## Background
A group of prosthetics clinics needs an above-knee prosthetic leg with an electronically controlled knee. It is for heavy, active wearers whose simple knees give way on stairs and slopes. Each leg is built to order for one wearer, about 200 a year, and the clinics' own technicians service it. The reference leg is a left one.

## Goals
- Carry a wearer of up to 150 kg.
- Resist bending with at least 150 Nm from straight to 60° (stairs), and with 130 Nm on to 90° (sitting down).
- Bend to at least 120° for kneeling.
- Let the wearer refit the socket by hand as the thigh shrinks and swells during the day.
- Run five days of 14 hours, 70 hours in all, on one charge.
- If power is lost, stiffen against bending and sound a warning. Warn also before a long descent overheats the knee.
- Last three million strides.

## Constraints
- Proof loads after ISO 10328, scaled to this wearer: 2,980 N through the heel and 2,700 N through the ball of the foot.
- At most 4.2 kg with the shoe.
- At most 85 mm wide at knee and shin, to pass under trousers.
- Fit the clinics' standard parts: 34 mm tube, 16 mm pyramid connectors held by four M8 screws, and four M6 holes on a 36 mm square.
- Tilt adjustment of at least 5° each way, both above the knee and at the ankle.
- Knee axis 530 mm above the floor, within 5 mm, to match the sound leg; running shoe, EU 38.
- Daily use in rain, sweat and dust, but no swimming.
- Making cost under €5,000 without the shoe.

The designer's answer:

**What the knee has to hold**

The hard work of this knee is giving way slowly. On stairs it must resist 150 Nm, which reaches the socket as about 500 N of thigh push, 0.3 m above the axis. The proof load through the ball sets the lower leg: on its line from the socket's base, 2,700 N passes about 82 mm ahead of the tube's lower end.

I first ask whether the knee needs a drive. The hip can swing the leg, so the knee only has to brake. A drive averaging one watt would use 70 Wh in 70 hours, over twelve times what my cell holds. I choose a hydraulic brake and spend electricity only on sensing and on setting its valves.

The brake could be a vane round the knee axis. A vane 40 mm wide, reaching from 10 to 24 mm radius, gives 20 MPa × 40 × (24² − 10²)/2 = 190 Nm, at every angle. But it must seal along straight edges and corners at 200 bar. A round piston takes bought ring seals, so I use a cylinder behind the knee, pushed by a crank on the knee head.

The bore is 26 mm, an area of 531 mm². Relief valves open at 200 bar, which makes 10.6 kN. The crank's lever is 24.5 mm with the knee straight and 19.8 mm at 60°, so the brake can give 260 and 210 Nm there. The required 150 Nm at 60° takes 143 bar.

**The lever fades toward the chair**

At 75° the lever is 13.9 mm (148 Nm), and at 90° only 6.7 mm (71 Nm). Dead centre comes at about 103°. Past about 79° the brake gives less than the 130 Nm asked for sitting down. Turning the crank's pivot upward would help, but its ear already ends 1 mm under the head's deck. Raised far enough for 130 Nm at 90°, it would run into the tilted receiver above. I report the shortfall, and it must be closed: the pyramid has to sit higher on the head, on a longer stem, so that the crank's pivot can be turned up until its lever at 90° is 13.5 mm, a tenth more than 130 Nm takes at 10.6 kN. At the same radius that lengthens the damper's stroke by about 6 mm and lifts the socket by as much. But a longer cylinder doesn't fit between the present pivots: with the rod fully in, its eye already passes only 0.8 mm above the cylinder's cap. Whether the lower pivot moves down or the crank gets shorter is still to be worked out, and the room for kneeling must then be checked again.

Bending pushes the 12 mm rod in by up to 33.7 mm, and its 3.8 ml of oil need somewhere to go. A spring-loaded reservoir under the cylinder takes them. Its 6 to 11 bar also push the rod out gently, which helps the leg to straighten.

**Two valves and very little torque**

Bending and straightening each get a rotary valve, so the resistance to each can be set separately. Each has a 12 mm gear motor. At 3 V and 6.5 ohm it draws 0.46 A stalled and gives about 0.035 Nm after the 35:1 gearhead. A rotor pressed from one side only would feel 20 MPa on a 4 mm port, or 250 N. At a friction of 0.1 and 4 mm radius that is 0.1 Nm, and the motor would stall. So the rotor is fed from both sides through a ring groove, and a through bore equalises its ends. I expect 0.01 Nm of running friction, to be tested. At 1,200°/s, going from free swing to firm stance takes under 0.1 s.

The rotors are hardened 420 steel, turned and ground. Cylinder, reservoir and valve block are one milled piece of 7075, so no high-pressure passage crosses a joint.

**Closing the force loop in 85 mm**

The damper's 10.6 kN returns through the frame, from the lower pivot to the knee bearings. Each flanged PTFE-lined bush takes half: 5,300 N over 12 × 7 mm is 63 MPa. The hardened 12 mm knee shaft is fixed in the milled 7075 head and turns in these bushes.

For the frame I compare moulded carbon with cast aluminium. Carbon is lighter, but each leg would need hand lay-up and bonded metal seats, which the cost aim can't carry at 200 a year. I choose an A356 investment casting with walls of 2.2 mm, thicker at the cheeks. Inside, an 8 mm rib stands each lower pivot boss on the tube clamp, so the damper's push is spread before it goes up the thin walls.

The width limit puts the damper in the middle, with a flat sealed case on each side: circuit board on the inner side, cell on the outer. Covers and cases are sintered nylon, which needs no tools.

Both ends of travel stop metal on metal. A rubber bumper stands 1 mm proud and softens the last 2.5° of straightening.

**From thigh to floor**

A closed rigid socket would be simpler, but it can't follow a thigh that changes during the day. I use a stiff front shell with a cloth sail behind, drawn in by three straps. A 100 N hand pull, doubled by its return through a ring or buckle, puts up to 200 N in a strap. The shell is 8 mm polycarbonate sheet drawn over the wearer's plaster model to a 5.5 mm wall; again, laminate would cost hours per leg. A 10 mm aluminium block is bonded into its end, so the thin floor isn't bent.

An offset plate sets the socket 24 mm forward. With the knee straight, the load line to the heel then passes about 13 mm ahead of the knee axis and holds the knee straight. Without the offset it would pass behind and buckle it.

Pyramids above the knee and at the ankle give 7° of tilt each way. The 7075 tube, 34 by 2 mm, sees 220 Nm at its lower end under the ball load. Over 1,520 mm³ that is 145 MPa, against a yield near 500. It is sawn to each wearer's height. The foot is a bought set of carbon springs rated for 150 kg, in a moulded rubber shell.

**Leads, building and service**

A sealed strain gauge sleeve in the tube and a Hall sensor at the knee tell the processor what the leg is doing. The cell charges through a coil behind the calf, so no socket is open to rain. Five leads plug in along the board's top edge. The valve leads have slack for the damper's 14° swing, and the tube's lead has a loop, so the tube can be drawn out and unplugged.

The damper is filled under vacuum and finished on the bench. Cases and tube go into the frame first. The damper is then lowered in from above and its axle fitted. The case lids follow, then head, knee shaft and damper pin, and last the caps, which sit on adhesive film and can be prised off.

**Check against the brief**

- **Braking:** to 60°, met by calculation, with about 210 Nm at 60°, the weakest angle of that range. From 60° to 90°, missed beyond about 79°; until the crank is changed, the sound leg or the hands must take the rest.
- **Bending:** met, 135°. With more than 3° of backward socket tilt the offset plate meets the valve cover a little earlier, by my estimate at about 131° with the full 7°.
- **Wearer's weight and proof loads:** to be tested. The tube has ample margin; the cast cheeks have little. Their stress under the proof loads and at 200 bar must be worked out before release, and I'd gauge them first.
- **Refitting by hand:** provided by the straps, to be tried on wearers.
- **Running time:** not shown. 1,500 mAh at 21 mA is 71 hours, but only from a new cell; worn to 80%, it gives 57. The mean current is to be tested, and must come down to 17 mA, or the cell must grow.
- **Power loss:** if the cell, fuse or plug fails, a 470 mF store parks the valves at firm stance and sounds the beeper; to be tested. For a broken motor lead the target is missed: the valve stays put and the knee can only beep. The bending valve's motor and its position sensor need a second set of wires, led apart from the first, so that the processor can still park the valve at firm stance when one set breaks; room for their plug on the board is still to be checked.
- **Overheating:** a thermistor in the valve block starts the beeper at 70 °C and firm stance at 85 °C; to be tested. The cell lies about 3 mm from the cylinder, and such cells commonly bear only 60 °C. How warm it gets is still to be calculated; if too warm, it needs a heat shield or the knee an earlier firm stance.
- **Three million strides:** to be tested. At 0.2 s a stride the valve motors run about 170 hours. The polycarbonate is weakest at the lanyard's window and the edge of the open back, and may draw thin at the front of the brim. I'd measure and cycle the first shell.
- **Mass:** about 3.7 kg by estimate, within the limit; to be weighed.
- **Width:** met, 75 mm over the pivot caps.
- **Knee height and tilt:** met, 529 mm and 7°.
- **Standard parts and shoe:** met, with the 34 mm tube, 16 mm pyramids held by four M8 screws, four M6 holes on a 36 mm square and an EU 38 shoe. The threaded rotation adapter has no end stop, so its pinch screw must be checked at service.
- **Rain and dust:** sealed cases and a drain at the ankle; to be tested.
- **Cost:** not costed; all parts and labour have yet to be priced against the €5,000. The cast frame, formed shell, sintered covers and bought foot springs serve it.

The model that follows has neither of these two changes yet: crank and motor wires. Both hold up its release, since each guards the wearer against a fall.

design.py (build123d, millimetres) builds the pieces and their assembly, and ends with product, the parts list, where each made piece names the folder of its shop programs. Part 1 of 4:

FILE: design.py
"""Left above-knee prosthesis: adjustable socket, microprocessor knee with a two-valve damper, pylon, spring foot and shoe."""

import math
from bisect import bisect
from collections import namedtuple
from functools import cache
from itertools import accumulate

from build123d import *


Bow = namedtuple("Bow", "u v r")  # in an outline: an arc to this point, clockwise if r is positive
Bore = namedtuple("Bore", "at along d depth pitch sink end", defaults=(0, 0, "point"))  # pitch: tapped; sink: countersink; end: point, jig, flat, ream, seat (flat and reamed), bore
UP, DOWN, BACK, FORE, INWARD, OUTWARD = (0, 0, 1), (0, 0, -1), (1, 0, 0), (-1, 0, 0), (0, 1, 0), (0, -1, 0)
SIDES = (-1, 1)
RUN_OUT = 2  # pitches of core hole under a thread
DRILL_POINT, JIG_POINT = 0.18, 0.3  # of the diameter: carbide, and the twist drill of a jig
PRESS = 0.06  # interference of a press fit in a reamed hole

# ---- Build and alignment: x points backward, y toward the other leg
KNEE_HEIGHT, ANKLE_HEIGHT = 535, 175  # the frame's sizes run from the middle of its pivot caps
AXIS_Z = -6  # the knee axis, behind the caps
FLEXION, BENT = 135, 7
ALIGN_RANGE, FOOT_TURN = 7, -5
CRANK = (25.5, 6)  # upper damper pivot in the head: x, z from the knee axis
ANCHOR = (2, -185)  # lower damper pivot


def damper_span(flexion):
    """From the lower damper pivot to the upper one."""
    return Vector(CRANK[0], 0, CRANK[1]).rotate(Axis.Y, flexion) - Vector(ANCHOR[0], 0, ANCHOR[1] - AXIS_Z)


DAMPER_LENGTH, DAMPER_LEAN = damper_span(BENT).length, damper_span(BENT).get_angle(Vector(UP))
STROKE = damper_span(0).length - math.dist(ANCHOR, (0, AXIS_Z)) + math.hypot(*CRANK)
SUNK = damper_span(0).length - DAMPER_LENGTH

# ---- Standard modular pyramid and receiver: 16 mm across, four M8 set screws; z = 0 near the screws' tips
PYRAMID_FLATS, PYRAMID_UNDERCUT, PYRAMID_TOP, PYRAMID_R, GRIP_Z = 16, 14, 4.5, 10.5, 0.5
DOME_R, DOME_CENTRE, DOME_RIM, DECK = 25, -30, 18.5, -15
STEM_D, STEM_R, STEM_END, STEM_FILLET = 20, 9.98, -41, 0.8  # a bonded slip fit
DOWEL_D, DOWEL_LENGTH, DOWEL_SEAT, DOWEL_X = 3, 8, 5, -13.5  # clocks the pyramid
PYRAMID_AT = (2, 32)  # in the head: x, z from the knee axis
WELL, WELL_R, WELL_TOP = 13.3, 5.2, 7  # half width, corner and top of the square well for the pyramid
SEAT_RIM, SET_D = 16.5, 8


def dome(r):
    return DOME_CENTRE + math.sqrt(DOME_R**2 - r**2)


def flank(z):
    return PYRAMID_FLATS / 2 + (z - GRIP_Z) * math.tan(math.radians(PYRAMID_UNDERCUT))


PYRAMID_ROOT, ROOT_R = dome(PYRAMID_R) + 0.4, 2  # each face runs out in a radius, under the reach of the screws
ROOT_CENTRE = (flank(PYRAMID_ROOT + ROOT_R) + ROOT_R / math.cos(math.radians(PYRAMID_UNDERCUT)), PYRAMID_ROOT + ROOT_R)
SET_AXES = [Rot(0, 0, a) * Pos(PYRAMID_FLATS / 2, 0, GRIP_Z) * Rot(0, 90 + PYRAMID_UNDERCUT, 0) for a in (0, 90, 180, 270)]
SET_BORES = [Bore(tuple((s * Pos(0, 0, 16)).position), tuple(-s.z_axis.direction), SET_D, 14.5, 1.25) for s in SET_AXES]
PYRAMID = [(0, STEM_END), (STEM_R - 1, STEM_END), (STEM_R, STEM_END + 1), (STEM_R, DECK - STEM_FILLET), Bow(STEM_R + STEM_FILLET, DECK, STEM_FILLET), (DOME_RIM, DECK), (DOME_RIM, dome(DOME_RIM)),
           Bow(PYRAMID_R, dome(PYRAMID_R), -DOME_R), (PYRAMID_R, PYRAMID_TOP - 0.6), (PYRAMID_R - 0.6, PYRAMID_TOP), (0, PYRAMID_TOP)]

# ---- Pylon: standard 34 mm tube
TUBE_D, TUBE_WALL, TUBE_SEAT = 34, 2, -222
ANKLE_R, ANKLE_TOP, ANKLE_SPIGOT = 21, 10, 40
TUBE_LENGTH = KNEE_HEIGHT + TUBE_SEAT - ANKLE_HEIGHT - ANKLE_TOP
TUBE_PLUG_R = TUBE_D / 2 - TUBE_WALL - 0.1
ANKLE_COLLAR_R, ANKLE_NECK_R, ANKLE_NECK = 19.5, 18.7, (5, 7)
ANKLE_RECEIVER = [Bow(SEAT_RIM, dome(SEAT_RIM), DOME_R), (ANKLE_R - 1.5, dome(SEAT_RIM)), (ANKLE_R, -8.5), (ANKLE_R, 3), (ANKLE_COLLAR_R, ANKLE_NECK[0]), *((ANKLE_NECK_R, z) for z in ANKLE_NECK),
                  (ANKLE_COLLAR_R, ANKLE_NECK[1]), (ANKLE_COLLAR_R, ANKLE_TOP - 1), (ANKLE_COLLAR_R - 1, ANKLE_TOP), (TUBE_PLUG_R, ANKLE_TOP), (TUBE_PLUG_R, ANKLE_TOP + ANKLE_SPIGOT - 0.8),
                  (TUBE_PLUG_R - 0.3, ANKLE_TOP + ANKLE_SPIGOT), (14, ANKLE_TOP + ANKLE_SPIGOT), (13, ANKLE_TOP + 6), (13, dome(13))]
ANKLE_DRAIN = Bore((15, 15, -7), tuple(Vector(-1, -1).normalized()), 3, 7)  # lets out the water that runs down the frame and the tube
GAUGE_TOP, GAUGE_LENGTH, GAUGE_WALL = -279, 18, 1  # in the free tube between clamp and ankle receiver

# ---- Knee frame; rows: z, front, widest line, back, half width, fullness in front, fullness behind, swell behind the widest line
FRAME_ROWS = ((-266, -20, 2, 27, 20, 2.1, 2.4, 0), (-260, -22, 2, 30, 22, 2.1, 2.6, 0), (-248, -23, 2, 31, 23, 2.1, 2.7, 0), (-224, -25, 2, 33, 25, 2.2, 2.7, 0),
              (-205, -27, 1, 40, 28, 2.3, 2.8, 0), (-185, -30, -2, 48, 31, 2.4, 3, 0), (-162, -32, -1, 56, 33, 2.5, 3, 1), (-135, -35, 8, 58, 33, 2.7, 3, 2.6),
              (-110, -36, 12, 55, 33, 2.8, 3, 2.8), (-85, -37, 11, 53, 33, 2.8, 4, 3.2), (-55, -37, 7, 51, 33, 2.6, 4.5, 3.2), (-24, -39, 3, 49, 34, 2.8, 3, 0),
              (-6, -37, 3, 48, 35, 3, 3, 0), (8, -34, 3, 47, 35, 3, 3, 0), (20, -29, 3, 46, 33, 3, 3, 0))
FRAME_WALL, CHEEK_EXTRA, CHEEK_LOW = 2.2, 1.3, -30  # the cheeks are thicker round the knee bearings
FRAME_END, CHEEK_R = FRAME_ROWS[0][0], 16
FRAME_OPENING = [(-45, 30), (-45, 4), [(-34, 8), (-23, 12), (-10, 15), (0, CHEEK_R)], Bow(CHEEK_R, 0, CHEEK_R),
                 [(14, -11), (9, -23), (8, -34), (13, -47), (22, -61), (33, -78), (40, -93), (44, -103)], Bow(53, -110, -10), (70, -112), (70, 30)]
SHAFT_D, SHAFT_HALF, SHAFT_NECK = 12, 33, 11
BEARING_D, BEARING_W, BEARING_FLANGE, BEARING_T, BEARING_R = 14, 9, 20, 1, 1  # ISO 3547 flanged plain bush, and the radius under its flange
CHEEK_IN, CHEEK_BOSS_R = 24, 11
LEDGE_X, LEDGE_TOP, LEDGE_UNDER = -17, -2, -15  # the bridge that stops the head's nose when the knee is straight
STOP_Z, STOP_SEAT_R = -3, 6  # its machined seat
RAIL_X, RAIL_TOP, RAIL_UNDER = -23, -25, -34  # the bridge that stops the head's ears at full flexion
BUMPER_R, BUMPER_T, BUMPER_SEAT = 3, 5, STOP_Z - 4  # it cushions the last 2.5 degrees, then lies wholly in its pocket while metal bears on metal
BUMPER_SHAPE = ((-22.5, -6, BUMPER_R), (-22.5, 6, BUMPER_R))
STOP_SHAPE = tuple((BUMPER_SHAPE[0][0], s * 16, STOP_SEAT_R) for s in SIDES)
ANCHOR_BOSS_R, ANCHOR_IN, ANCHOR_SEAT, AXLE_D = 10, 12.5, 29.5, 12
ANCHOR_RIB_IN, ANCHOR_RIB_R, ANCHOR_FILLET = 16, 4, 1.5  # a rib stands each boss on the tube clamp, and takes the damper's push off the thin wall
CLAMP_X, CLAMP_ZS, CLAMP_SEAT, CLAMP_SLIT = 21.5, (-236, -255), 8, 2
PAD_PLANE = Plane((45.2, 0, -186), INWARD, BACK).rotated((0, 21, 0))
PAD_SHAPE, PAD_T, PAD_SCREW, PAD_WINDOW = ((0, -16.5, 5), (0, 0, 15), (0, 16.5, 5), (0, 0, 15)), 4, 16.5, 24
COIL_D, COIL_BORE, COIL_T = 20, 7, 3
PAD_DISH, PAD_DISH_DEPTH, PAD_MAGNET_D, COIL_TOP = 24, 0.6, 6, 2.4  # a dish centres the charger, and a magnet holds it
SHELF_X, SHELF_Z, SHELF_SCREW = 42, -161, (46, 8)
HALL_SIZE, HALL_AT, HALL_HOLES, HALL_T = (10, 36), (22.8, AXIS_Z - 15.5), (1, -5.5), 1.6
TUBE_BORE = Bore((0, 0, FRAME_END), UP, TUBE_D + 0.04, TUBE_SEAT - FRAME_END, sink=35.6, end="bore")
JACK_X, JACK_D, JACK_LENGTH, JACK_FLANGE, JACK_FLANGE_T, JACK_LUG_R, JACK_LUG_T = -6, 10, 12, 13, 1.5, 8, 5  # the load sensor's socket, in a lug over the tube
JACK_BORE = Bore((JACK_X, 0, TUBE_SEAT), UP, JACK_D, JACK_LUG_T + 2, 1)
SLIT_SAW, SLIT_SAW_R = (39, -243), 25  # where the slitting saw stops
KNEE_BORE = Bore((0, -36, AXIS_Z), INWARD, BEARING_D, 73, end="ream")
KNEE_CHAMFERS = [Bore((0, s * CHEEK_IN, AXIS_Z), (0, s, 0), BEARING_D, 2, sink=BEARING_D + 2 * BEARING_R, end="sink") for s in SIDES]
ANCHOR_BORES = [*(Bore((ANCHOR[0], s * 33, ANCHOR[1]), (0, -s, 0), 16, 33 - ANCHOR_SEAT, end="flat") for s in SIDES), Bore((ANCHOR[0], -ANCHOR_SEAT, ANCHOR[1]), INWARD, AXLE_D, 62, sink=13.2, end="ream")]
CLAMP_BORES = [b for z in CLAMP_ZS for b in (Bore((CLAMP_X, -24, z), INWARD, 9, 24 - CLAMP_SEAT, end="flat"), Bore((CLAMP_X, -CLAMP_SEAT, z), INWARD, 5.5, CLAMP_SEAT, end="flat"), Bore((CLAMP_X, 0, z), INWARD, 5, 25, 0.8))]
FRAME_TAPS = [*(Bore((SHELF_SCREW[0], s * SHELF_SCREW[1], SHELF_Z), DOWN, 3, 6, 0.5) for s in SIDES),
              *(Bore((LEDGE_X, HALL_AT[0], HALL_AT[1] + v), FORE, 2, 4.2, 0.4) for v in HALL_HOLES),
              *(Bore(tuple(PAD_PLANE.from_local_coords((0, s * PAD_SCREW))), tuple(-PAD_PLANE.z_dir), 2.5, 6.5, 0.45) for s in SIDES)]
CAP_SHAPE, CAP_OUT, CAP_CROWN = ((0, -0.5, 14), (-21, -1, 4)), 37.5, 80
COVER_ROWS = ((5, -35, 3, 20, 34.5, 3, 3, 0), (10, -33, 3, 20, 34, 3, 3, 0), (14, -29, 3, 20, 33, 3, 3, 0), (17, -22, 3, 20, 30, 3, 3, 0))
COVER_BACK, COVER_SEAM, COVER_PLUG = -8, 0.1, [(LEDGE_X - 0.5, -26.5), (LEDGE_X - 0.5, 26.5), (-30.5, 15, 8), (-30.5, -15, 8)]

# ---- Knee head
HEAD_HALF, HEAD_R, HEAD_TOP, NOSE_R, NOSE_Z = 17, 14, PYRAMID_AT[1] + DECK, 28, STOP_Z - AXIS_Z
EAR_R, EAR_HALF, EAR_STEP = 10, 16, 15
HUB_D, HUB_HALF, HUB_CHAMFER = BEARING_FLANGE, CHEEK_IN - BEARING_T - 0.1, 0.3
MAGNET_D, MAGNET_W = 25, 5
PIN_D, BUSH_D, BUSH_W = 8, 10, 12  # ISO 3547 plain bush
FORK_X, FORK_W = 16.5, BUSH_W + 0.2
PIN_HALF = EAR_HALF - 3.2
HEAD_BORES = [Bore((0, -HUB_HALF, 0), INWARD, SHAFT_D, 2 * HUB_HALF + 1, sink=12.8, end="ream"), Bore((PYRAMID_AT[0], 0, HEAD_TOP), DOWN, STEM_D, HEAD_TOP + HEAD_R + 1, sink=STEM_D + 2 * STEM_FILLET, end="ream"),
              Bore((PYRAMID_AT[0] + DOWEL_X, 0, HEAD_TOP), DOWN, DOWEL_D, DOWEL_SEAT, end="ream"),
              Bore((CRANK[0], -EAR_HALF, CRANK[1]), INWARD, PIN_D, 2 * EAR_HALF + 1, sink=11.2, end="ream"), Bore((CRANK[0], EAR_HALF, CRANK[1]), OUTWARD, PIN_D, 2, sink=11.2, end="sink")]
PYRAMID_BORES = [Bore((-PYRAMID_AT[0], -12, -PYRAMID_AT[1]), INWARD, SHAFT_D + 0.3, 24), Bore((0, 0, PYRAMID_TOP), DOWN, 5.2, 22, sink=6), Bore((0, 0, PYRAMID_TOP), DOWN, 5, 35, 0.8)]
PYRAMID_DOWEL = Bore((DOWEL_X, 0, DECK), UP, DOWEL_D + 0.1, DOWEL_LENGTH - DOWEL_SEAT + 0.5)
KNEE_SHAFT = [(3, -SHAFT_HALF), (5.4, -SHAFT_HALF), (5.99, 1 - SHAFT_HALF), (5.99, -3), (SHAFT_NECK / 2, -3), (SHAFT_NECK / 2, 3), (5.99, 3), (5.99, SHAFT_HALF - 1), (5.4, SHAFT_HALF), (3, SHAFT_HALF)]
PIN_R = PIN_D / 2 - 0.02
DAMPER_PIN = [(0, -PIN_HALF), (PIN_R - 0.4, -PIN_HALF), (PIN_R, 0.4 - PIN_HALF), (PIN_R, PIN_HALF - 0.4), (PIN_R - 0.4, PIN_HALF), (0, PIN_HALF)]
DAMPER_PIN_BORES = [Bore((0, 0, s * PIN_HALF), (0, 0, -s), 5, 6.2, 0.8) for s in SIDES]
BASE_BUSH = [((AXLE_D + PRESS) / 2, 0), (AXLE_D / 2 + 0.7, 0), ((AXLE_D + PRESS) / 2 + 1, 0.5), ((AXLE_D + PRESS) / 2 + 1, BUSH_W), ((AXLE_D + PRESS) / 2, BUSH_W)]  # the bore closes to size when pressed in
AXLE_HEAD = [(7.8, ANCHOR_SEAT), (7.8, ANCHOR_SEAT + 2), Bow(4, ANCHOR_SEAT + 4, -8), (0, ANCHOR_SEAT + 4)]
AXLE_R = AXLE_D / 2 - 0.02
PIVOT_AXLE = [(0, -ANCHOR_SEAT), (AXLE_R - 0.6, -ANCHOR_SEAT), (AXLE_R, 0.6 - ANCHOR_SEAT), (AXLE_R, ANCHOR_SEAT - 0.6), Bow(AXLE_R + 0.6, ANCHOR_SEAT, 0.6), *AXLE_HEAD]
AXLE_SCREW = [(0, ANCHOR_SEAT - 12), (3.3, ANCHOR_SEAT - 12), (4, ANCHOR_SEAT - 11.3), (4, ANCHOR_SEAT - 2), (3.3, ANCHOR_SEAT - 2), (3.3, ANCHOR_SEAT), *AXLE_HEAD]
PIVOT_KEY, PIVOT_KEY_DEPTH = 4, 2.5
AXLE_BORES = [Bore((0, 0, ANCHOR_SEAT + 4), DOWN, PIVOT_KEY, PIVOT_KEY_DEPTH + 1.5), Bore((0, 0, -ANCHOR_SEAT), UP, 8, 13.5, 1), Bore((0, 0, -ANCHOR_SEAT), UP, 7, 54)]

# ---- Damper: z runs from the lower pivot toward the upper one, x backward
# Bending drives the oil under the piston through the flexion valve into a low-pressure gallery, and from there through the check valve and the riser to the rod's side.
# Straightening drives it down the riser and through the extension valve into the gallery, and the refill valve lets it back under the piston.
# The gallery opens into a spring-loaded reservoir under the bulkhead, which takes the rod's volume and pushes the rod out; each side of the piston has a relief valve that blows into it.
BORE_D, ROD_D, ROD_R, RELIEF_BAR = 26, 12, 5.98, 200
ROD_SHARE = (ROD_D / BORE_D) ** 2  # the reservoir's travel for each mm of the rod's
BARREL_R, BARREL_LOW, BARREL_TOP, COLLAR_R = 16.5, 29, 130, 16
BULKHEAD_LOW, BULKHEAD_TOP = 61, 70
GLAND_D, GLAND_SEAT, GLAND_THREAD, GLAND_DEPTH = 29, 4, 28, 11  # M28 x 1 under the O-ring's seat
GLAND_HEAD, GLAND_NECK, GLAND_NOSE = 2.5, 6, -GLAND_DEPTH - 0.5
BASE_THREAD, BASE_DEPTH, BASE_TOP, BASE_FLOOR, BASE_BORE = 30, 8.5, 36, 12, 24  # M30 x 1
LEAD_IN, LEAD_LENGTH = 0.5, 1.5  # the cones that ease the seals into both bores
BORE_MOUTHS = ((BARREL_TOP - GLAND_DEPTH - RUN_OUT, -1), (BARREL_LOW + BASE_DEPTH + RUN_OUT, 1))
LEAD_CONES = [[(BORE_D / 2 + LEAD_IN, z), (BORE_D / 2, z + way * LEAD_LENGTH)] for z, way in BORE_MOUTHS]
BLOCK_LOW, BLOCK_TOP, BLOCK_BACK, BLOCK_SIDE, RIB_TOP, RIB_R = 55, 100, 34, 14, 124.5, 6
CHEST_BACK, CHEST_TOP = 37, 79  # round the rotors the block is deeper, so that the plugs swell 3 mm from their bores
VALVE_X, VALVE_Y, VALVE_D, VALVE_TOP, VALVE_SHUT, RISER_X = 25.5, 7.5, 8, 77.5, 120, 17
PORT_D, RETURN_Z, PORT_Z, GALLERY_Z, CROSS_Z = 4, 66, 72.5, 82, 95
POCKET_D, POCKET_W, POCKET_Z = 16, 3, BORE_MOUTHS[0][0]  # joins the riser to the bore, above the piston seal's way
POCKET_AT = tuple(v * (1 - POCKET_D / 2 / math.hypot(RISER_X, VALVE_Y)) for v in (RISER_X, VALVE_Y))
CHECK_D, CHECK_LENGTH, CHECK_TOP = 5.5, 7, 92  # check valve and rod relief valve
INSERT_D, INSERT_LENGTH, INSERT_AT, INSERT_LOW = 8, 10, (-3.5, 6), 62.6  # relief and refill valve
COVER_SCREW, MOTOR_SCREW_XS = (0, 89), (22, 29)
BLOCK_SHAPE = ((0, 0, BARREL_R), (BLOCK_BACK - 4, -9.5, 4), (BLOCK_BACK - 4, 9.5, 4))
CHEST_SHAPE = (BLOCK_SHAPE[0], *((CHEST_BACK - r, y, r) for _, y, r in BLOCK_SHAPE[1:]))
RIB_SHAPE = ((0, 0, BARREL_R), (RISER_X, VALVE_Y, RIB_R))
BARREL_BORES = [Bore((0, 0, BARREL_TOP), DOWN, BORE_D, BARREL_TOP - BULKHEAD_TOP, end="bore"), Bore((0, 0, BARREL_LOW), UP, BORE_D, BULKHEAD_LOW - BARREL_LOW, end="bore")]
END_BORES = [Bore((0, 0, BARREL_TOP), DOWN, GLAND_THREAD, GLAND_DEPTH, 1, end="flat"), Bore((0, 0, BARREL_TOP), DOWN, GLAND_D, GLAND_SEAT, sink=30, end="bore"),
             Bore((0, 0, BARREL_LOW), UP, BASE_THREAD, BASE_DEPTH, 1, end="flat")]
DEEP_PASSAGES = [Bore((RISER_X, VALVE_Y, RIB_TOP), DOWN, PORT_D, RIB_TOP - 0.5 - PORT_Z), Bore((VALVE_X - 0.5, 0, BLOCK_TOP), DOWN, PORT_D, BLOCK_TOP - 0.3 - RETURN_Z)]  # riser, and from the gallery down
PASSAGES = [Bore((CHEST_BACK, -VALVE_Y, PORT_Z), FORE, PORT_D, CHEST_BACK - 8), Bore((CHEST_BACK, VALVE_Y, PORT_Z), FORE, PORT_D, CHEST_BACK - RISER_X + 2.2),  # flexion port, extension port
            *(Bore((BLOCK_BACK, s * VALVE_Y, CROSS_Z), FORE, PORT_D, BLOCK_BACK - RISER_X + 2.2) for s in SIDES),  # over rod relief valve and check valve
            Bore((RISER_X + 1, -BLOCK_SIDE - 1, CROSS_Z - 0.5), INWARD, PORT_D, BLOCK_SIDE + VALVE_Y + 0.5),  # from the one to the other
            Bore((VALVE_X, -BLOCK_SIDE - 0.3, GALLERY_Z), INWARD, PORT_D, BLOCK_SIDE + VALVE_Y)]  # gallery
VALVE_BORES = [Bore((VALVE_X, s * VALVE_Y, BLOCK_LOW), UP, VALVE_D, VALVE_TOP + 0.2 - BLOCK_LOW, sink=9, end="bore") for s in SIDES]
PLATE_DOWEL_D, PLATE_DOWEL_LENGTH, PLATE_DOWEL_SEAT, PLATE_DOWELS = 2, 6, 3.5, [(33.5, s * 10) for s in SIDES]  # they locate the motor plate
PROBE_D, PROBE_LENGTH, PROBE_SEAT, PROBE_AT = 3, 10, 6, (14.5, -12)  # the thermistor that watches the oil's heat, in a dry well of the valve block
CYLINDER_BORES = [*VALVE_BORES, *(b for s in SIDES for b in (
    Bore((VALVE_X, s * VALVE_Y, BLOCK_LOW), UP, CHECK_D, CHECK_TOP + 0.6 - BLOCK_LOW, end="seat"), Bore((VALVE_X, s * VALVE_Y, BLOCK_LOW), UP, 5, CROSS_Z - BLOCK_LOW),
    Bore((INSERT_AT[0], s * INSERT_AT[1], BULKHEAD_TOP), DOWN, INSERT_D, BULKHEAD_TOP + 0.6 - INSERT_LOW, end="seat"), Bore((INSERT_AT[0], s * INSERT_AT[1], BULKHEAD_LOW), UP, 6, 3))),
    *(Bore((*spot, BLOCK_LOW), UP, PLATE_DOWEL_D, PLATE_DOWEL_SEAT + 0.6, end="seat") for spot in PLATE_DOWELS), Bore((*PROBE_AT, BLOCK_LOW), UP, PROBE_D + 0.2, PROBE_SEAT),
    Bore((CHEST_BACK, 0, RETURN_Z), FORE, 4.2, CHEST_BACK - 8), Bore((CHEST_BACK, 0, RETURN_Z), FORE, 5, 6.5, 0.8), Bore((8.5, 0, BULKHEAD_LOW), UP, PORT_D, RETURN_Z - BULKHEAD_LOW),  # to the reservoir, and its fill port
    Bore((BLOCK_BACK, *COVER_SCREW), FORE, 2.5, 4.3, 0.45), *PASSAGES]
MOTOR_PLATE_TAPS = [Bore((x, 0, BLOCK_LOW), UP, 2, 5.8, 0.4) for x in MOTOR_SCREW_XS]
PLUG_LENGTH, PLUG_SUNK, FILL_WASHER_T = 3.8, 0.5, 1
GUIDE_D, GUIDE_W, ROD_SEAL_D, ROD_SEAL_W, ROD_SEAL_Z, WIPER_D, WIPER_W = 14, 8, 17, 3.5, -2.5, 16, 3
GLAND_SEAL_Z, GLAND_BORE = -2, ROD_D + 0.2
GLAND = [(GUIDE_D / 2 + 0.4, GLAND_NOSE), (13, GLAND_NOSE), (GLAND_THREAD / 2, GLAND_NOSE + 1), (GLAND_THREAD / 2, -5.4), (13.3, -5.4), (13.3, -3.8), (14.47, -3.8),
         (14.47, GLAND_SEAL_Z - 1), (13.3, GLAND_SEAL_Z - 1), (13.3, GLAND_SEAL_Z + 1), (14.47, GLAND_SEAL_Z + 1), (14.47, 0), (COLLAR_R - 0.5, 0), (COLLAR_R - 0.5, GLAND_HEAD - 0.5), (COLLAR_R - 1, GLAND_HEAD),
         (9.5, GLAND_HEAD), (9.5, GLAND_NECK - 0.5), (9, GLAND_NECK), (WIPER_D / 2 + 0.3, GLAND_NECK), (WIPER_D / 2, GLAND_NECK - 0.3), (WIPER_D / 2, GLAND_NECK - WIPER_W), (GLAND_BORE / 2, GLAND_NECK - WIPER_W),
         (GLAND_BORE / 2, ROD_SEAL_Z + ROD_SEAL_W + 0.3), (ROD_SEAL_D / 2, ROD_SEAL_Z + ROD_SEAL_W + 0.3), (ROD_SEAL_D / 2, ROD_SEAL_Z), (GLAND_BORE / 2, ROD_SEAL_Z),
         (GLAND_BORE / 2, GLAND_NOSE + GUIDE_W), (GUIDE_D / 2, GLAND_NOSE + GUIDE_W), (GUIDE_D / 2, GLAND_NOSE + 0.4)]
GLAND_BORES = [Bore((s * 12.4, 0, GLAND_HEAD), DOWN, 3, 2.2) for s in SIDES]  # for a pin spanner
PISTON_R, PISTON_T, PISTON_TOP = 12.96, 10, BARREL_TOP + GLAND_NOSE - 1 - SUNK
PISTON = [(0, 0), (12.5, 0), (PISTON_R, 0.8), (PISTON_R, 3.4), (9.25, 3.4), (9.25, 6.6), (PISTON_R, 6.6), (PISTON_R, PISTON_T - 0.8), (12.5, PISTON_T), (0, PISTON_T)]  # ISO 7425-1 groove
PISTON_BORES = [Bore((0, 0, PISTON_T), DOWN, 8, PISTON_T + 2, 1), *(Bore((s * 6.8, 0, 0), UP, 3, 2.5) for s in SIDES)]  # thread, and holes for a pin spanner
GLIDE_T, GLIDE_W = 1.5, 3.1
EYE_R, EYE_DROP, EYE_SHANK = 8, 16, 13
ROD_LENGTH, ROD_STUD = round(DAMPER_LENGTH - EYE_DROP - PISTON_TOP, 2), 9.8
STUD = [(0, -ROD_STUD), (3.3, -ROD_STUD), (4, 0.7 - ROD_STUD), (4, -2), (3.3, -2), (3.3, 0)]  # M8 x 1, under the rod and under its eye
PUSH_ROD = [*STUD, (ROD_R - 0.5, 0), (ROD_R, 2), (ROD_R, ROD_LENGTH - 0.3), (ROD_R - 0.3, ROD_LENGTH), (0, ROD_LENGTH)]
EYE_STUD = [(r, z - EYE_DROP) for r, z in STUD]
ROD_BORES = [Bore((0, 0, ROD_LENGTH), DOWN, 7, ROD_LENGTH - 8), Bore((0, 0, ROD_LENGTH), DOWN, 8, 12, 1)]
ROD_KEY_DEPTH = 3.5  # a key holds the rod while piston and eye are tightened
ROD_KEY_BORE = Bore((0, 0, -ROD_STUD), UP, PIVOT_KEY, ROD_KEY_DEPTH + 1.5)
EYE_BORES = [Bore((0, -BUSH_W / 2, 0), INWARD, BUSH_D, BUSH_W + 1, sink=10.6, end="ream")]
RESERVE, RESERVOIR_T, SKIRT = 3, 12, 7  # 1.6 ml of oil are left for cold and loss with the knee straight, and 1.5 ml of room for hot oil at full stroke
RESERVOIR_Z, RESERVOIR_SEAL_Z = BULKHEAD_LOW - RESERVE - RESERVOIR_T - SUNK * ROD_SHARE, 9.5
RESERVOIR = [(11.8, 0), (12.7, 0), (PISTON_R, 0.5), (PISTON_R, RESERVOIR_SEAL_Z - 1), (11.8, RESERVOIR_SEAL_Z - 1), (11.8, RESERVOIR_SEAL_Z + 1), (PISTON_R, RESERVOIR_SEAL_Z + 1),
             (PISTON_R, RESERVOIR_T - 0.5), (12.6, RESERVOIR_T), (0, RESERVOIR_T), (0, SKIRT), (11.8, SKIRT)]
SPRING_D, SPRING_WIRE, SPRING_COILS, SPRING_FREE = 23, 3.5, 5.5, 49  # 37 N/mm keep the oil at 6 to 11 bar, which push the rod out with 65 to 120 N
SPRING_FITTED = round(RESERVOIR_Z + SKIRT - BASE_FLOOR, 2)
BASE_NECK = BARREL_LOW - 8
BASE = [(0, -11), (12, -11), (14, -9), (14, BASE_NECK), (BASE_THREAD / 2, BASE_NECK + 1), (BASE_THREAD / 2, BASE_TOP - 0.7), (BASE_THREAD / 2 - 0.7, BASE_TOP), (BASE_BORE / 2, BASE_TOP), (BASE_BORE / 2, BASE_FLOOR), (0, BASE_FLOOR)]
BASE_BORES = [Bore((0, -BUSH_W, 0), INWARD, AXLE_D + 2, 2 * BUSH_W + 3, sink=14.6, end="ream"), Bore((0, -14, BASE_FLOOR + 2), INWARD, 3, 4)]  # pivot and breather
BASE_FLAT_TOP = ANCHOR_BOSS_R + 1
LOCK_D, LOCK_T = 34, 4
LOCK_BORES = [Bore((0, s * LOCK_D / 2, LOCK_T / 2), (0, -s, 0), 2, 1) for s in SIDES]  # for a pin spanner
MOTOR_PLATE_T, MOTOR_D, MOTOR_LENGTH, GEARHEAD_LENGTH, MOTOR_PILOT, MOTOR_HOLES = 3, 12, 33, 13, 4, 4.5  # coreless motor with planetary gearhead
DRIVE_D, MOTOR_SHAFT = 3, 14  # its shaft
MOTOR_ROOM, MOTOR_COVER_WALL, MOTOR_COVER_DEPTH = (MOTOR_D / 2 + 0.3, VALVE_Y + MOTOR_D / 2 + 0.3), 1.3, MOTOR_LENGTH + 1
# Up each valve bore: a gland that seals on the thin shaft, where it rubs least; a race for the oil's push on that shaft; a dog; and the rotor, which floats on the dog's tongue.
VALVE_GLAND_T, VALVE_GLAND_R, VALVE_SEAL_Z, SEAL_W, RACE_T = 4, 3.97, 1.7, 1.4, 3.5  # F3-8M thrust bearing
VALVE_GLAND = [(1.6, 0), (VALVE_GLAND_R, 0), (VALVE_GLAND_R, VALVE_SEAL_Z - SEAL_W / 2), (3.15, VALVE_SEAL_Z - SEAL_W / 2), (3.15, VALVE_SEAL_Z + SEAL_W / 2), (VALVE_GLAND_R, VALVE_SEAL_Z + SEAL_W / 2),
               (VALVE_GLAND_R, VALVE_GLAND_T - 0.3), (VALVE_GLAND_R - 0.3, VALVE_GLAND_T), (1.6, VALVE_GLAND_T)]
SHAFT_SEAL_SEAT = Bore((0, 0, VALVE_GLAND_T), DOWN, 4.7, SEAL_W, end="flat")
DOG_LOW, DOG_D, DOG_T, TONGUE_W, TONGUE_H, TONGUE_PLAY = BLOCK_LOW + VALVE_GLAND_T + RACE_T, 7.5, 3.5, 1.9, 1.8, 0.1
DOG_BORES = [Bore((0, 0, DOG_T + TONGUE_H), DOWN, DRIVE_D, DOG_T + TONGUE_H + 1), Bore((0, 4, DOG_T / 2), OUTWARD, 2, 3.4, 0.4)]
ROTOR_R, ROTOR_LOW, ROTOR_SLOT = 3.99, DOG_LOW + DOG_T, TONGUE_W + TONGUE_PLAY
# The ring groove feeds the rotor from both sides, so that no pressure pushes it aside; its through bore leaves both its ends at the reservoir's pressure.
BALANCE_Z, BALANCE_W, BALANCE_R, WINDOW_Z = 70.1, 1.4, 3.2, 73.7
ROTOR = [(0, ROTOR_LOW), (ROTOR_R, ROTOR_LOW), (ROTOR_R, BALANCE_Z), (BALANCE_R, BALANCE_Z), (BALANCE_R, BALANCE_Z + BALANCE_W), (ROTOR_R, BALANCE_Z + BALANCE_W), (ROTOR_R, VALVE_TOP - 0.4), (3.6, VALVE_TOP), (0, VALVE_TOP)]
ROTOR_BORES = [Bore((0, 0, VALVE_TOP), DOWN, PORT_D, VALVE_TOP - ROTOR_LOW + 1), Bore((4, 0, WINDOW_Z), FORE, 3, 9)]
# Two eccentric slits trail the window and fade out: they alone meter the stance, between 45 and 115 degrees of the rotor.
METER_Z, METER_W, METER_R, METER_THROW, METER_ARC, METER_SAW = 72.8, 0.4, 3.12, 0.9, (-95, -10), 10
METER_PATH = Edge.make_circle(METER_R + METER_SAW / 2, Plane(Vector(METER_THROW, 0).rotate(Axis.Z, METER_ARC[0]), BACK, UP), *METER_ARC)
MOTOR_PLATE_BORES = [*(Bore((VALVE_X, s * VALVE_Y, MOTOR_PLATE_T), DOWN, MOTOR_PILOT, 4, end="ream") for s in SIDES), *(Bore((x, 0, MOTOR_PLATE_T), DOWN, 2.4, 5) for x in MOTOR_SCREW_XS),
                     *(Bore((*spot, MOTOR_PLATE_T), DOWN, PLATE_DOWEL_D + 0.02, 4, end="ream") for spot in PLATE_DOWELS),
                     *(Bore((VALVE_X + k * MOTOR_HOLES, s * VALVE_Y, MOTOR_PLATE_T), DOWN, d, depth, end=end) for s in SIDES for k in SIDES for d, depth, end in ((3.2, 1.7, "flat"), (1.8, 5, "point")))]
VALVE_COVER_SIDE = [(9, CHEST_TOP + 0.2), (BLOCK_BACK + 2.5, CHEST_TOP + 0.2), (BLOCK_BACK + 2.5, BLOCK_TOP - 0.5, 8), (RISER_X + RIB_R + 2, 114, 1), (9, 114)]  # its slope clears the adapter plates in kneeling

# ---- Electronics, in the knee's frame
BOARD_SIZE, BOARD_T, BOARD_HOLE_D, CELL_SIZE = (47, 70), 1.2, 2.4, (34, 7, 55)
CASE_X, CASE_IN, CASE_FLOOR, CASE_WALL, CASE_LAP, CASE_FOOT = 7, 17.5, -161, 1.8, 2, 3  # a sealed case stands on each side of the damper
PINS = {"J1": ("CELL", "", "NTC", "GND"), "J4": ("+3V3", "LOAD_P", "LOAD_N", "MOMENT_P", "MOMENT_N", "GND"), "J3": ("+3V3", "ANGLE", "GND"), "J2": ("CHARGE", "GND"),
        "J5": ("FLEX_A", "FLEX_B", "+3V3", "FLEX_POS", "GND", "EXT_A", "EXT_B", "+3V3", "EXT_POS", "GND", "OIL", "GND")}
SOCKET_US = {"J1": -19.2, "J4": -10.3, "J3": -1.95, "J2": 4.4, "J5": 15.25}  # along the board's top edge
Case = namedtuple("Case", "side wide deep rim roof notches")  # the room inside, the height of the parting, and where leads pass the lid
BOARD_CASE = Case(1, BOARD_SIZE[0] + 0.4, 5.2, -100, -81, tuple(SOCKET_US.values()))
CELL_CASE = Case(-1, CELL_SIZE[0] + 0.6, CELL_SIZE[1] + 0.5, -110, -101, (-10,))
BOARD_BACK, NOTCH_Y, NOTCH_W = CASE_IN + CASE_WALL + BOARD_CASE.deep - 0.05, 21.8, 4
BOARD_LOW = CASE_FLOOR + 1  # the radio's aerial juts past the board's edge
BEEPER_AT, VENT_HOLE, VENT_D, VENT_T = (15, -15.2), 3, 8, 0.2  # the beeper sounds through a watertight membrane in the case
VENT = Bore((CASE_X + BEEPER_AT[0], CASE_IN, BOARD_LOW + BOARD_SIZE[1] / 2 + BEEPER_AT[1]), INWARD, VENT_HOLE, CASE_WALL)
TIE_X, TIE_Y, TIE_Z = CASE_X + BOARD_CASE.wide / 2 + CASE_WALL, 22.5, -109  # an ear for the tie that holds the valve leads
CASE_ARM = [(CASE_X, CASE_IN), (SHELF_X, CASE_IN), (SHELF_X, 12), (46, 12), (46, 17), (43, 20.5), (CASE_X, 20.5)]

# ---- Adapter stack and socket: z runs up the thigh from the upper receiver
SWIVEL_R, SWIVEL_TOP, SWIVEL_THREAD, SWIVEL_DEPTH, SWIVEL_WAIST = 21.5, 15.5, 36, 8, -4  # M36 x 1.5 rotating adapter
PINCH_X, PINCH_LOW, PINCH_SLIT, PINCH_CUT, PINCH_R, PINCH_NOSE_R = -28, 5.5, 2, -9, 7, 4
PINCH_SHAPE = ((0, 0, SWIVEL_R), (PINCH_X, 0, PINCH_R))
PINCH_Z = (PINCH_LOW + SWIVEL_TOP) / 2
PINCH_BORES = [Bore((PINCH_X, -12, PINCH_Z), INWARD, 8, 8, end="flat"), Bore((PINCH_X, -4, PINCH_Z), INWARD, 4.5, 4, end="flat"), Bore((PINCH_X, 0, PINCH_Z), INWARD, 4, 12, 0.7)]
SWIVEL_BORE = Bore((0, 0, SWIVEL_TOP), DOWN, SWIVEL_THREAD, SWIVEL_DEPTH, 1.5, end="flat")
PATTERN = [(x, y) for x in (-18, 18) for y in (-18, 18)]  # standard four-hole pattern: M6 on a 36 mm square
PLATE_W, PLATE_R, PLATE_BACK, OFFSET = 50, 6, 26, -24
OFFSET_BACK, OFFSET_BACK_R = 28, 11  # the rear corners pass between the frame's cheeks in kneeling; full flexion leaves room for 3 degrees of backward socket tilt
HOLE_PLATE_Z, HOLE_PLATE_T, OFFSET_PLATE_T = 20, 9, 9
HOLE_PLATE_FOOT, HOLE_PLATE_FOOT_R = 40, 3  # its sides taper down at 45 degrees to this square
HOLE_PLATE_SEAT = 4.5  # how deep its screws lie sunk
OFFSET_STEP_X, OFFSET_STEP = -35, 5  # under the stepped front end hang the heads of two cap screws
M6_WASHER, M8_WASHER = (12, 6.4, 1.6), (16, 8.4, 1.6)  # ISO 7089
OFFSET_PLATE_Z = HOLE_PLATE_Z + HOLE_PLATE_T
SOCKET_Z = OFFSET_PLATE_Z + OFFSET_PLATE_T
SPIGOT_BORE, SPIGOT_TIP = 27, SWIVEL_TOP - SWIVEL_DEPTH + 1.5 - HOLE_PLATE_Z  # the threaded spigot is one with the plate
SPIGOT = [(SPIGOT_BORE / 2, SPIGOT_TIP), (SWIVEL_THREAD / 2 - 1, SPIGOT_TIP), (SWIVEL_THREAD / 2, SPIGOT_TIP + 1), (SWIVEL_THREAD / 2, -0.6), Bow(SWIVEL_THREAD / 2 + 0.6, 0, 0.6),
          (36, 0), (36, HOLE_PLATE_T), (SPIGOT_BORE / 2, HOLE_PLATE_T)]
HOLE_PLATE_BORES = [b for x, y in PATTERN for b in (Bore((x, y, 0), UP, 13.5, HOLE_PLATE_SEAT, end="flat"), Bore((x, y, HOLE_PLATE_SEAT), UP, 6.6, 6, sink=13.44))]
SPANNER_HOLE = Bore((0, -SWIVEL_THREAD / 2, -2.5), INWARD, 3, 7)
OFFSET_PLATE_BORES = [*(Bore((x + OFFSET, y, OFFSET_STEP), UP, 6.6, 6) for x, y in PATTERN[:2]), *(Bore((x + OFFSET, y, 0), UP, 6.6, 10, sink=13.44) for x, y in PATTERN[2:]),
                      *(Bore((x, y, 0), UP, 6, 11, 1) for x, y in PATTERN)]
SOCKET_FLOOR, SOCKET_BLOCK, SOCKET_BLOCK_T, SOCKET_BLOCK_R = 4, 46, 10, 5
SOCKET_BLOCK_PLAY = 0.3  # round its foot; the bond line widens upward with the shell
SOCKET_BLOCK_BORES = [Bore((0, 0, SOCKET_BLOCK_T), DOWN, 25, 11, end="flat"), *(Bore((x, y, SOCKET_BLOCK_T), DOWN, 6, 12, 1) for x, y in PATTERN)]
CUP_Z = SOCKET_Z + SOCKET_FLOOR + SOCKET_BLOCK_T
SOCKET_ROWS = ((SOCKET_Z, -56.6, -24, 7, 32.2, 3.2, 3.3, 0), (54, -59.4, -22.2, 9, 36.5, 2.75, 3.05, 0), (70, -62.5, -19.7, 11.5, 40.6, 2.35, 2.75, 0), (90, -67, -16, 17, 45.6, 2, 2.4, 0), (130, -72, -8, 40, 52, 2, 2.1, 0),
               (170, -73, -0.5, 59, 58.4, 2, 2, 0), (210, -71, 7, 76, 64.8, 2, 2, 0), (250, -69, 14.5, 92, 71.2, 2, 2, 0), (290, -67, 22, 108, 77.6, 2, 2, 0), (370, -63, 37, 140, 90.4, 2, 2, 0))
SOCKET_WALL, SOCKET_LEAN = 5.5, 5.5  # the wall as drawn down, and the angle at which the shell comes off its model
SOCKET_EDGE = ((0, 1), (SOCKET_FLOOR / 2, 0.98), (SOCKET_FLOOR, 0.94))  # the sheet rounds the model's end, and is faced flat there: depth and relative size
REAR_TRIM = [(-80, 380), (-80, 328), [(-43, 337), (-22, 342), (0, 344), (17, 342), (26, 333), (28, 318), (25, 292), (20, 254), (12, 213), (4, 167), (-3, 133), (-6.5, 109), (-4, 94), (4, 86), (16, 84)], (150, 84), (150, 380)]
BRIM_TRIM = [(100, 380), (100, 264), [(50, 264), (20, 267), (0, 275), (-17, 292), (-30, 313), (-41, 329), (-54, 342), (-68, 352)], (-68, 380)]
POST_HOLE, POST_HEAD_T, POST_LENGTH, POST_BITE = 6.6, 0.8, 4.8, 0.1
SAIL_ROWS = ((90, -65, -15.5, 24, 39.9), (350, -61, 33, 124, 81.5))  # its outside: z, front, widest line, back, half width
SAIL_T, SAIL_ROOM = 1, 1.7  # what the cloth and the heads of the post nuts take from the limb's room
# A cloth panel runs between two headings (0 faces backward, -90 outward); low and high are the heights of its edges at the outer side, the back and the inner side.
# Its inside stands off the sail by lift, and at the back leans out further by flare.
Panel = namedtuple("Panel", "headings low high lift thick flare", defaults=(SAIL_T, 0))
SAIL = Panel((-104, 104), (102, 92, 102), (333, 213, 250), -SAIL_T)
SAIL_BAND = Panel((-88, 81), (299, 207, 228), (334, 219, 259), 0, 1.5, 0.2)
SAIL_HEM = Panel((-76, 76), SAIL.low, (140, 115, 140), 0)
SAIL_TAB = Panel((-70, -10), (93, 89, 93), (102, 95, 102), SAIL_T, 1.5)
SAIL_PIPING, SAIL_PIPING_D, SAIL_TOP = SAIL_BAND._replace(headings=(-94, 81)), 5, 341  # the band's rolled edge runs on to the sail's top corner
SAIL_SEAMS = ((SAIL_BAND, 0.08), (SAIL_BAND, 0.5), (SAIL_HEM, 0.9))  # rows of stitching, at a share of the panel's height
SAIL_SCREWS = ((17, 329, -1), (8, 263, -1), (-4, 178, -1))  # x, z, side; the inner edge slides freely inside the shell


def sail_row(z):
    (z0, *low), (z1, *high) = SAIL_ROWS
    return [a + (b - a) * (z - z0) / (z1 - z0) for a, b in zip(low, high)]


def limb_row(z, front):
    """The room for the limb where the sail closes it."""
    _, mid, back, half = sail_row(z)
    return z, front + SOCKET_WALL + 0.1, mid, back - SAIL_T, half - SAIL_ROOM, 2, 2, 0


# Cup, shell and sail take the shape of the limb in its liner, which bears on them
LIMB_END, CUP_T = CUP_Z + 3, 10
CUP_RELIEF = (11, 1)  # a rebate under its front, for the tips of the cap screws
LIMB_ROWS = ((LIMB_END, -40, OFFSET, -8, 16, 2, 2, 0), (60, -50, -23, -3.5, 24, 2.2, 2.2, 0), (70, -55.5, -20, 2, 32, 2.2, 2.3, 0), (90, -61, -16, 10, 38, 2, 2.2, 0), *(limb_row(*row[:2]) for row in SOCKET_ROWS[4:]))
LINER_T, LINER_CAP, LINER_END_R, LINER_DROP = 3, 12, 45, 3  # its wall, its cushioned end, and how far under the brim it is trimmed

# Threads between made pieces: diameter, pitch, from z, to z, male
THREADS = {"Four hole plate": [(SWIVEL_THREAD, 1.5, SPIGOT_TIP, -3, True)], "Rotating receiver": [(SWIVEL_THREAD, 1.5, SWIVEL_TOP, SWIVEL_TOP - SWIVEL_DEPTH)],
           "Push rod": [(8, 1, -ROD_STUD, -1.5, True), (8, 1, ROD_LENGTH, ROD_LENGTH - ROD_BORES[1].depth)], "Piston": [(8, 1, PISTON_T, 0)],
           "Rod eye": [(8, 1, -EYE_DROP - ROD_STUD, -EYE_DROP - 1.5, True)], "Axle screw": [(8, 1, ANCHOR_SEAT - 12, ANCHOR_SEAT - 1.5, True)], "Pivot axle": [(8, 1, -ANCHOR_SEAT, AXLE_BORES[1].depth - ANCHOR_SEAT)],
           "Damper base": [(BASE_THREAD, 1, BASE_TOP, BASE_NECK, True)], "Lock ring": [(BASE_THREAD, 1, LOCK_T, 0)], "Cylinder cap": [(GLAND_THREAD, 1, GLAND_NOSE, -5.3, True)],
           "Cylinder": [(BASE_THREAD, 1, BARREL_LOW, BARREL_LOW + BASE_DEPTH), (GLAND_THREAD, 1, BARREL_TOP - GLAND_SEAT, BARREL_TOP - GLAND_DEPTH)]}

# ---- Webbing: a run is straight lengths and bends (angle, inner radius, skew of the bend line)
WEB_W, WEB_T, WEB_LIFT, WEB_HOLE = 25, 1.5, 0.05, 5.2
PLY = WEB_T + 0.1  # from one ply to the next
BAR_D, LOOP_SPAN, LOOP_W, FOLD_R = 3, 10, 26, 1.5
BAR_FLAT, BAR_TAIL_R, LOOP_CHEEK, BUCKLE_DROOP = 5, 0.9, 3.5, 15  # each bar of a buckle runs on flat inside its fold
RING_T, RING_BAR, RING_SLOT, RING_R = 2, 2.5, 7.8, 1
Bar = namedtuple("Bar", "close tail")  # the angle at which a fold closes behind it, and how far it reaches into that fold
RING, BUCKLE = Bar(28, 2), Bar(14, BAR_FLAT + BAR_TAIL_R + 0.3)
TAB_END, TAB_R, CHAFE_REACH = 9, 7, 20
RIVET_GRIP, RIVET_WELL = 7, 9.5  # its inner head lies sunk in the shell's wall
CHAFE_CORNERS = [[(-TAB_END - 1, s * 4.5), (5, s * (WEB_W / 2 + 0.5)), (-TAB_END - 1, s * (WEB_W / 2 + 0.5))] for s in SIDES]
TAB_CORNERS = [[(-TAB_END, s * (WEB_W / 2 - TAB_R)), Bow(TAB_R - TAB_END, s * WEB_W / 2, s * (TAB_R + 0.5)), (-TAB_END - 1, s * (WEB_W / 2 + 1))] for s in SIDES]
# Tabs and chafe are doubled, with their screw or rivet through both plies; a strap is a closed band whose ends lap by 38 mm or more, and is box stitched through all three.
# A pull is sewn to the sail over 25 mm, and runs round the inner side, through its buckle and back on itself, where 12 to 26 cm2 of hook and loop hold it as the wearer sets it
Strap = namedtuple("Strap", "screw heading tab kink band front_kink front pull")
STRAPS = (Strap((15, 302, -1), 19, (9, (-22, 66, 25), 14), 6, (14, (-56, 35, 30), 11), 9, RING, (11, (-75, 64, 8), 16, (-41, 53, -3), 16, (-14, 64, -16), 4)),
          Strap((1, 224, -1), 10, (9, (-23, 48, 25), 14), 16, (14, (-35, 40, 21), 13), 2 * BUCKLE_DROOP, BUCKLE, (16, (-48, 52, 6), 16, (-57, 51, -8), 16, (-24, 58, -14), 5)),
          Strap((-12, 131, -1), 16, (9, (-20, 44, 20), 14), 24, (14, (-42, 27, 14), 13), 2 * BUCKLE_DROOP, BUCKLE, (16, (-45, 40, 9), 12, (-50, 28, -21), 17, (-29, 45, -17), 6)))
LANYARD_HEADING, LANYARD_KINK, LANYARD_Z = -93, 6, LIMB_END - WEB_T / 2
LANYARD_RUN = (35, (74, 3, 5), 64, (12, 20, 33), 121)
LANYARD_RETURN = ((-181, FOLD_R, 0), 121, (-11, 20, -33), 62)
LANYARD_SLOT, LIP_W, LIP_T = WEB_W + 2, 1.5, 1.5  # and the rim round it
LANYARD_WAY = [(20, -1.5), (45, -1.5), (45, 28), (36, 4.5, 4), (20, 4.5)]  # through its guide; the edge that it bends over is rounded
GUIDE_WINDOW = (OFFSET - 17.5, OFFSET + 14.5, LANYARD_Z - 3.5, LANYARD_Z + 10, 3)  # in the shell: x, x, z, z and corner radius
STITCH_D, STITCH_Y, STITCH_BOX = 0.6, 10, 20

# ---- Foot and shoe: x backward from the pylon, z from the floor
FOOTBED_Z, HEEL_RISE, BALL_X, TOE_SPRING = 31.6, 5, -110, 13  # heel rise and toe spring in degrees
FOOTBED = Pos(0, 0, FOOTBED_Z) * Rot(0, -HEEL_RISE, 0)
SHELL_WALL, SOLE_PLATE_T, SOLE_TIP_T, TOE_BEND_R, TOE_LENGTH = 2, 5, 3, 65, 46
SOLE_SEAT, TOE = FOOTBED * Pos(0, 0, SHELL_WALL), Pos(BALL_X, 0, 0) * Rot(0, TOE_SPRING, 0) * Pos(-BALL_X, 0, 0)
SOLE_PLATE_SHAPE, SOLE_TAPER_X = ((42, 0, 18), (-132, 0, 28)), -24  # from there it thins toward the heel
HEEL_X = SOLE_PLATE_SHAPE[0][0] + SOLE_PLATE_SHAPE[0][2]
NEST_PLAY, NEST_LIP, NEST_LIP_T, NEST_LENGTH = 0.3, 3, 1.5, 10  # the shell's pockets for the plate's heel and toe
# Carbon laminate, 110 GPa: under 1000 N the ball gives 12 mm at 440 MPa in the keel, and the heel, on its wedge, 10 mm at 310 MPa in the sole plate.
KEEL_T, KEEL_W, KEEL_R, KEEL_FRONT, KEEL_TOP, KEEL_TOE = 6, 44, 48, 3, 130, 50
KEEL_END_W = 36  # at the toe
KEEL_X, KEEL_BACK = KEEL_FRONT - KEEL_R, KEEL_FRONT + KEEL_T
KEEL_Z = FOOTBED_Z + KEEL_X * math.tan(math.radians(HEEL_RISE)) + (SHELL_WALL + SOLE_PLATE_T + KEEL_T + KEEL_R) / math.cos(math.radians(HEEL_RISE))
KEEL_FOOT = Pos(KEEL_X, 0, KEEL_Z) * Rot(0, -HEEL_RISE, 0) * Pos(0, 0, -KEEL_R - KEEL_T)  # where the keel meets the sole plate
KEEL_SCREW, SOLE_SCREW = (8.5, 121), (-37, 7.5)  # y, z and x, y
KEEL_BORES = [*(Bore((KEEL_BACK, s * KEEL_SCREW[0], KEEL_SCREW[1]), FORE, 8.5, KEEL_T + 1) for s in SIDES),
              *(Bore(tuple((KEEL_FOOT * Pos(SOLE_SCREW[0], s * SOLE_SCREW[1], 0)).position), tuple(KEEL_FOOT.z_axis.direction), 6.6, KEEL_T + 1) for s in SIDES)]
SOLE_PLATE_BORES = [Bore(((FOOTBED.inverse() * KEEL_FOOT).position.X + SOLE_SCREW[0], s * SOLE_SCREW[1], 0), UP, 6.6, SOLE_PLATE_T + 1, sink=13.44) for s in SIDES]
CONNECTOR_TOP, BELL_R, BELL_LOW, TANG_LOW, TANG_R = ANKLE_HEIGHT + DECK, 25, KEEL_TOP + 0.5, 100, 19
CONNECTOR = [(0, TANG_LOW), (TANG_R - 1, TANG_LOW), (TANG_R, TANG_LOW + 1), (TANG_R, BELL_LOW), (BELL_R, 136), (BELL_R, 138), Bow(20, 146, -9), Bow(DOME_RIM, 151, 10), (DOME_RIM, CONNECTOR_TOP),
             (STEM_D / 2 + STEM_FILLET, CONNECTOR_TOP), (STEM_D / 2, CONNECTOR_TOP - STEM_FILLET), (STEM_D / 2, ANKLE_HEIGHT + STEM_END - 0.5), (0, ANKLE_HEIGHT + STEM_END - 0.5)]
CROSS_PIN_LENGTH, CROSS_PIN_SPOT, CROSS_PIN_LAND = 28, 16, 16  # its bore starts from a flat spot face
CONNECTOR_SPOT = Bore((-PYRAMID_AT[0], BELL_R, ANKLE_HEIGHT - PYRAMID_AT[1]), OUTWARD, CROSS_PIN_SPOT, BELL_R - CROSS_PIN_LAND, end="flat")
CONNECTOR_BORES = [Bore((-PYRAMID_AT[0], CROSS_PIN_LAND, ANKLE_HEIGHT - PYRAMID_AT[1]), OUTWARD, SHAFT_D, CROSS_PIN_LAND + CROSS_PIN_LENGTH / 2, end="bore"), Bore((DOWEL_X, 0, CONNECTOR_TOP), DOWN, DOWEL_D, DOWEL_SEAT, end="ream"),
                   *(Bore((KEEL_FRONT, s * KEEL_SCREW[0], KEEL_SCREW[1]), FORE, 8, 25, 1.25) for s in SIDES)]
WEDGE_W, WEDGE_ANGLES, WEDGE_TAIL = 25, (17, 55), 18
SOCK_X, SOCK_SIZE, SOCK_LOW, SOCK_TOP, SOCK_TILT, SOCK_HEM_D = 2.5, (28.3, 25.7), 117, 140, 11, 4  # its inside: middle, half length and half width; its hem sags toward the heel
SOCK_TUCK, SOCK_T = 8, 2  # inside the shell it closes round connector and keel, and is drawn no further
SOCK_ROLLS = ((1.2, 0), (2.3, 0.3), (3.4, 0.7), (4, 1), (4.1, 1), (4, 1), (3.9, 1), (3.6, 0.85), (2.9, 0.55), (2.3, 0.25))  # upward: swell, and share of the folds
SOCK_FOLDS = ((1.1, 2, 0.65, 2, 1.3), (1.1, 13, 0.12, 3, 1.5), (0.5, 6, -0.35, 4, 1))  # depth, count round it, slant for each mm of height, and count and size of its wanderings
SHELL_RIM, SHELL_RIM_T = 5, 1
# Rows of foot and shoe: z, toe, widest line, back, half width, depth of the waist, how much narrower the heel is, middle of the heel
TOE_FULLNESS, WAIST_SKEW = 2.2, 1.25
FOOT_ROWS = ((15, -170, -108, 65, 39, 7, 10, 35), (32, -175, -108, 70, 41, 7, 9, 36), (45, -171, -106, 71, 39, 5, 7, 36), (53, -155, -94, 70, 35, 1, 3, 35), (60, -130, -72, 68, 32, 0, 0, 32),
             (71, -104, -48, 63, 29, 0, -2, 26), (88, -72, -22, 50, 27, 0, -3, 15), (104, -45, -8, 39, 27, 0, -2, 8), (119, -30, -2, 35, 29, 0, 0, 6))
SHOE_ROWS = ((15, -177, -108, 73, 44, 9, 10, 35), (32, -180, -108, 76, 45, 7, 9, 36), (48, -181, -106, 77, 43, 4, 6, 36), (58, -172, -98, 77, 40, 2, 3, 35), (65, -150, -80, 76, 36, 1, -1, 33),
             (73, -124, -55, 75, 34, 0, -3, 30), (85, -98, -30, 72, 33, 0, -4, 24), (100, -72, -15, 68, 32, 0, -4, 18), (118, -52, -8, 61, 32, 0, -2, 14), (140, -40, -4, 53, 32, 0, 0, 12))
SOLE_ROWS = ((-2, -180, -103, 74, 46, 17, 8, 25), (8, -182, -103, 80, 48, 16, 7, 25), (20, -183, -105, 81, 48, 10, 8, 30), (32, -183, -108, 80, 48, 7, 9, 35), (50, -183, -107, 79, 46, 4, 7, 36))
UPPER_T, OVERLAY_T, PADDING_T, TONGUE_T = 2.5, 1, 2, 3
TREAD_LINE = [(-190, 41), [(-174, 23), (-154, 10), (-125, 2), (-100, 0)], (-70, 0), [(-50, 3), (-28, 7), (-12, 4), (4, 0)], (42, 0), [(66, 3), (90, 18)]]
SOLE_LINE = [(90, 34), (66, 30), (24, 27), (-3, 24), (-40, 26), (-70, 22), (-100, 19), (-134, 24), (-155, 33), (-172, 40), (-190, 44)]
MIDSOLE_LINE = [(90, 43), (59, 40), (14, 36), (-43, 35), (-70, 33), (-108, 29), (-146, 34), (-172, 42), (-190, 46)]
TREAD_XS, TREAD_W, TREAD_DEPTH = (-152, -134, -117, -99, -81, 20, 38, 54, 68), 7, 2.5
FLEX_W, FLEX_DEPTH, FLEX_HEIGHT = 2, 1.5, 13  # the tread's grooves go on up the sole's wall
HEEL_PAD_X, HEEL_PAD_T = 5, 3.5
COLLAR_LINE = [(-80, 113), (-45, 113), (-32, 112), (-19, 107), (-7, 99), (5, 94), (19, 93), (32, 98)]
COLLAR = [COLLAR_LINE[0], COLLAR_LINE[1:], (34, 93), [(19, 85), (4, 86), (-11, 93), (-26, 104), (-40, 107), (-58, 104)], (-80, 104)]
HEEL_TAB_LINE = [(33, 99), (38, 107), (46, 112), (55, 114), (61, 114)]
HEEL_TAB = [HEEL_TAB_LINE[0], HEEL_TAB_LINE[1:], (85, 114), (85, 95), [(64, 96), (52, 101), (42, 103), (36, 97)]]
LINING = [(-20, 109), [(-7, 102), (5, 99), (19, 99), (31, 104), (42, 108)], (85, 108), (85, 84), (-20, 84)]
THROAT, TONGUE_SHAPE, TONGUE_XS = [(-116, -9, 7), (-20, -16), (-20, 16), (-116, 9, 7)], (-22, 22, 50, 134, 16), (-122, -21)
EYELET_D, EYELETS, SPARE_EYELETS = 3, ((-117, 71), (-99, 78), (-83, 85), (-67, 94), (-54, 102)), ((-38, 103), (-27, 98))
LACE_D, BOW_D, LACE_KNOT = 6, 4.5, (-54, -2, 122)
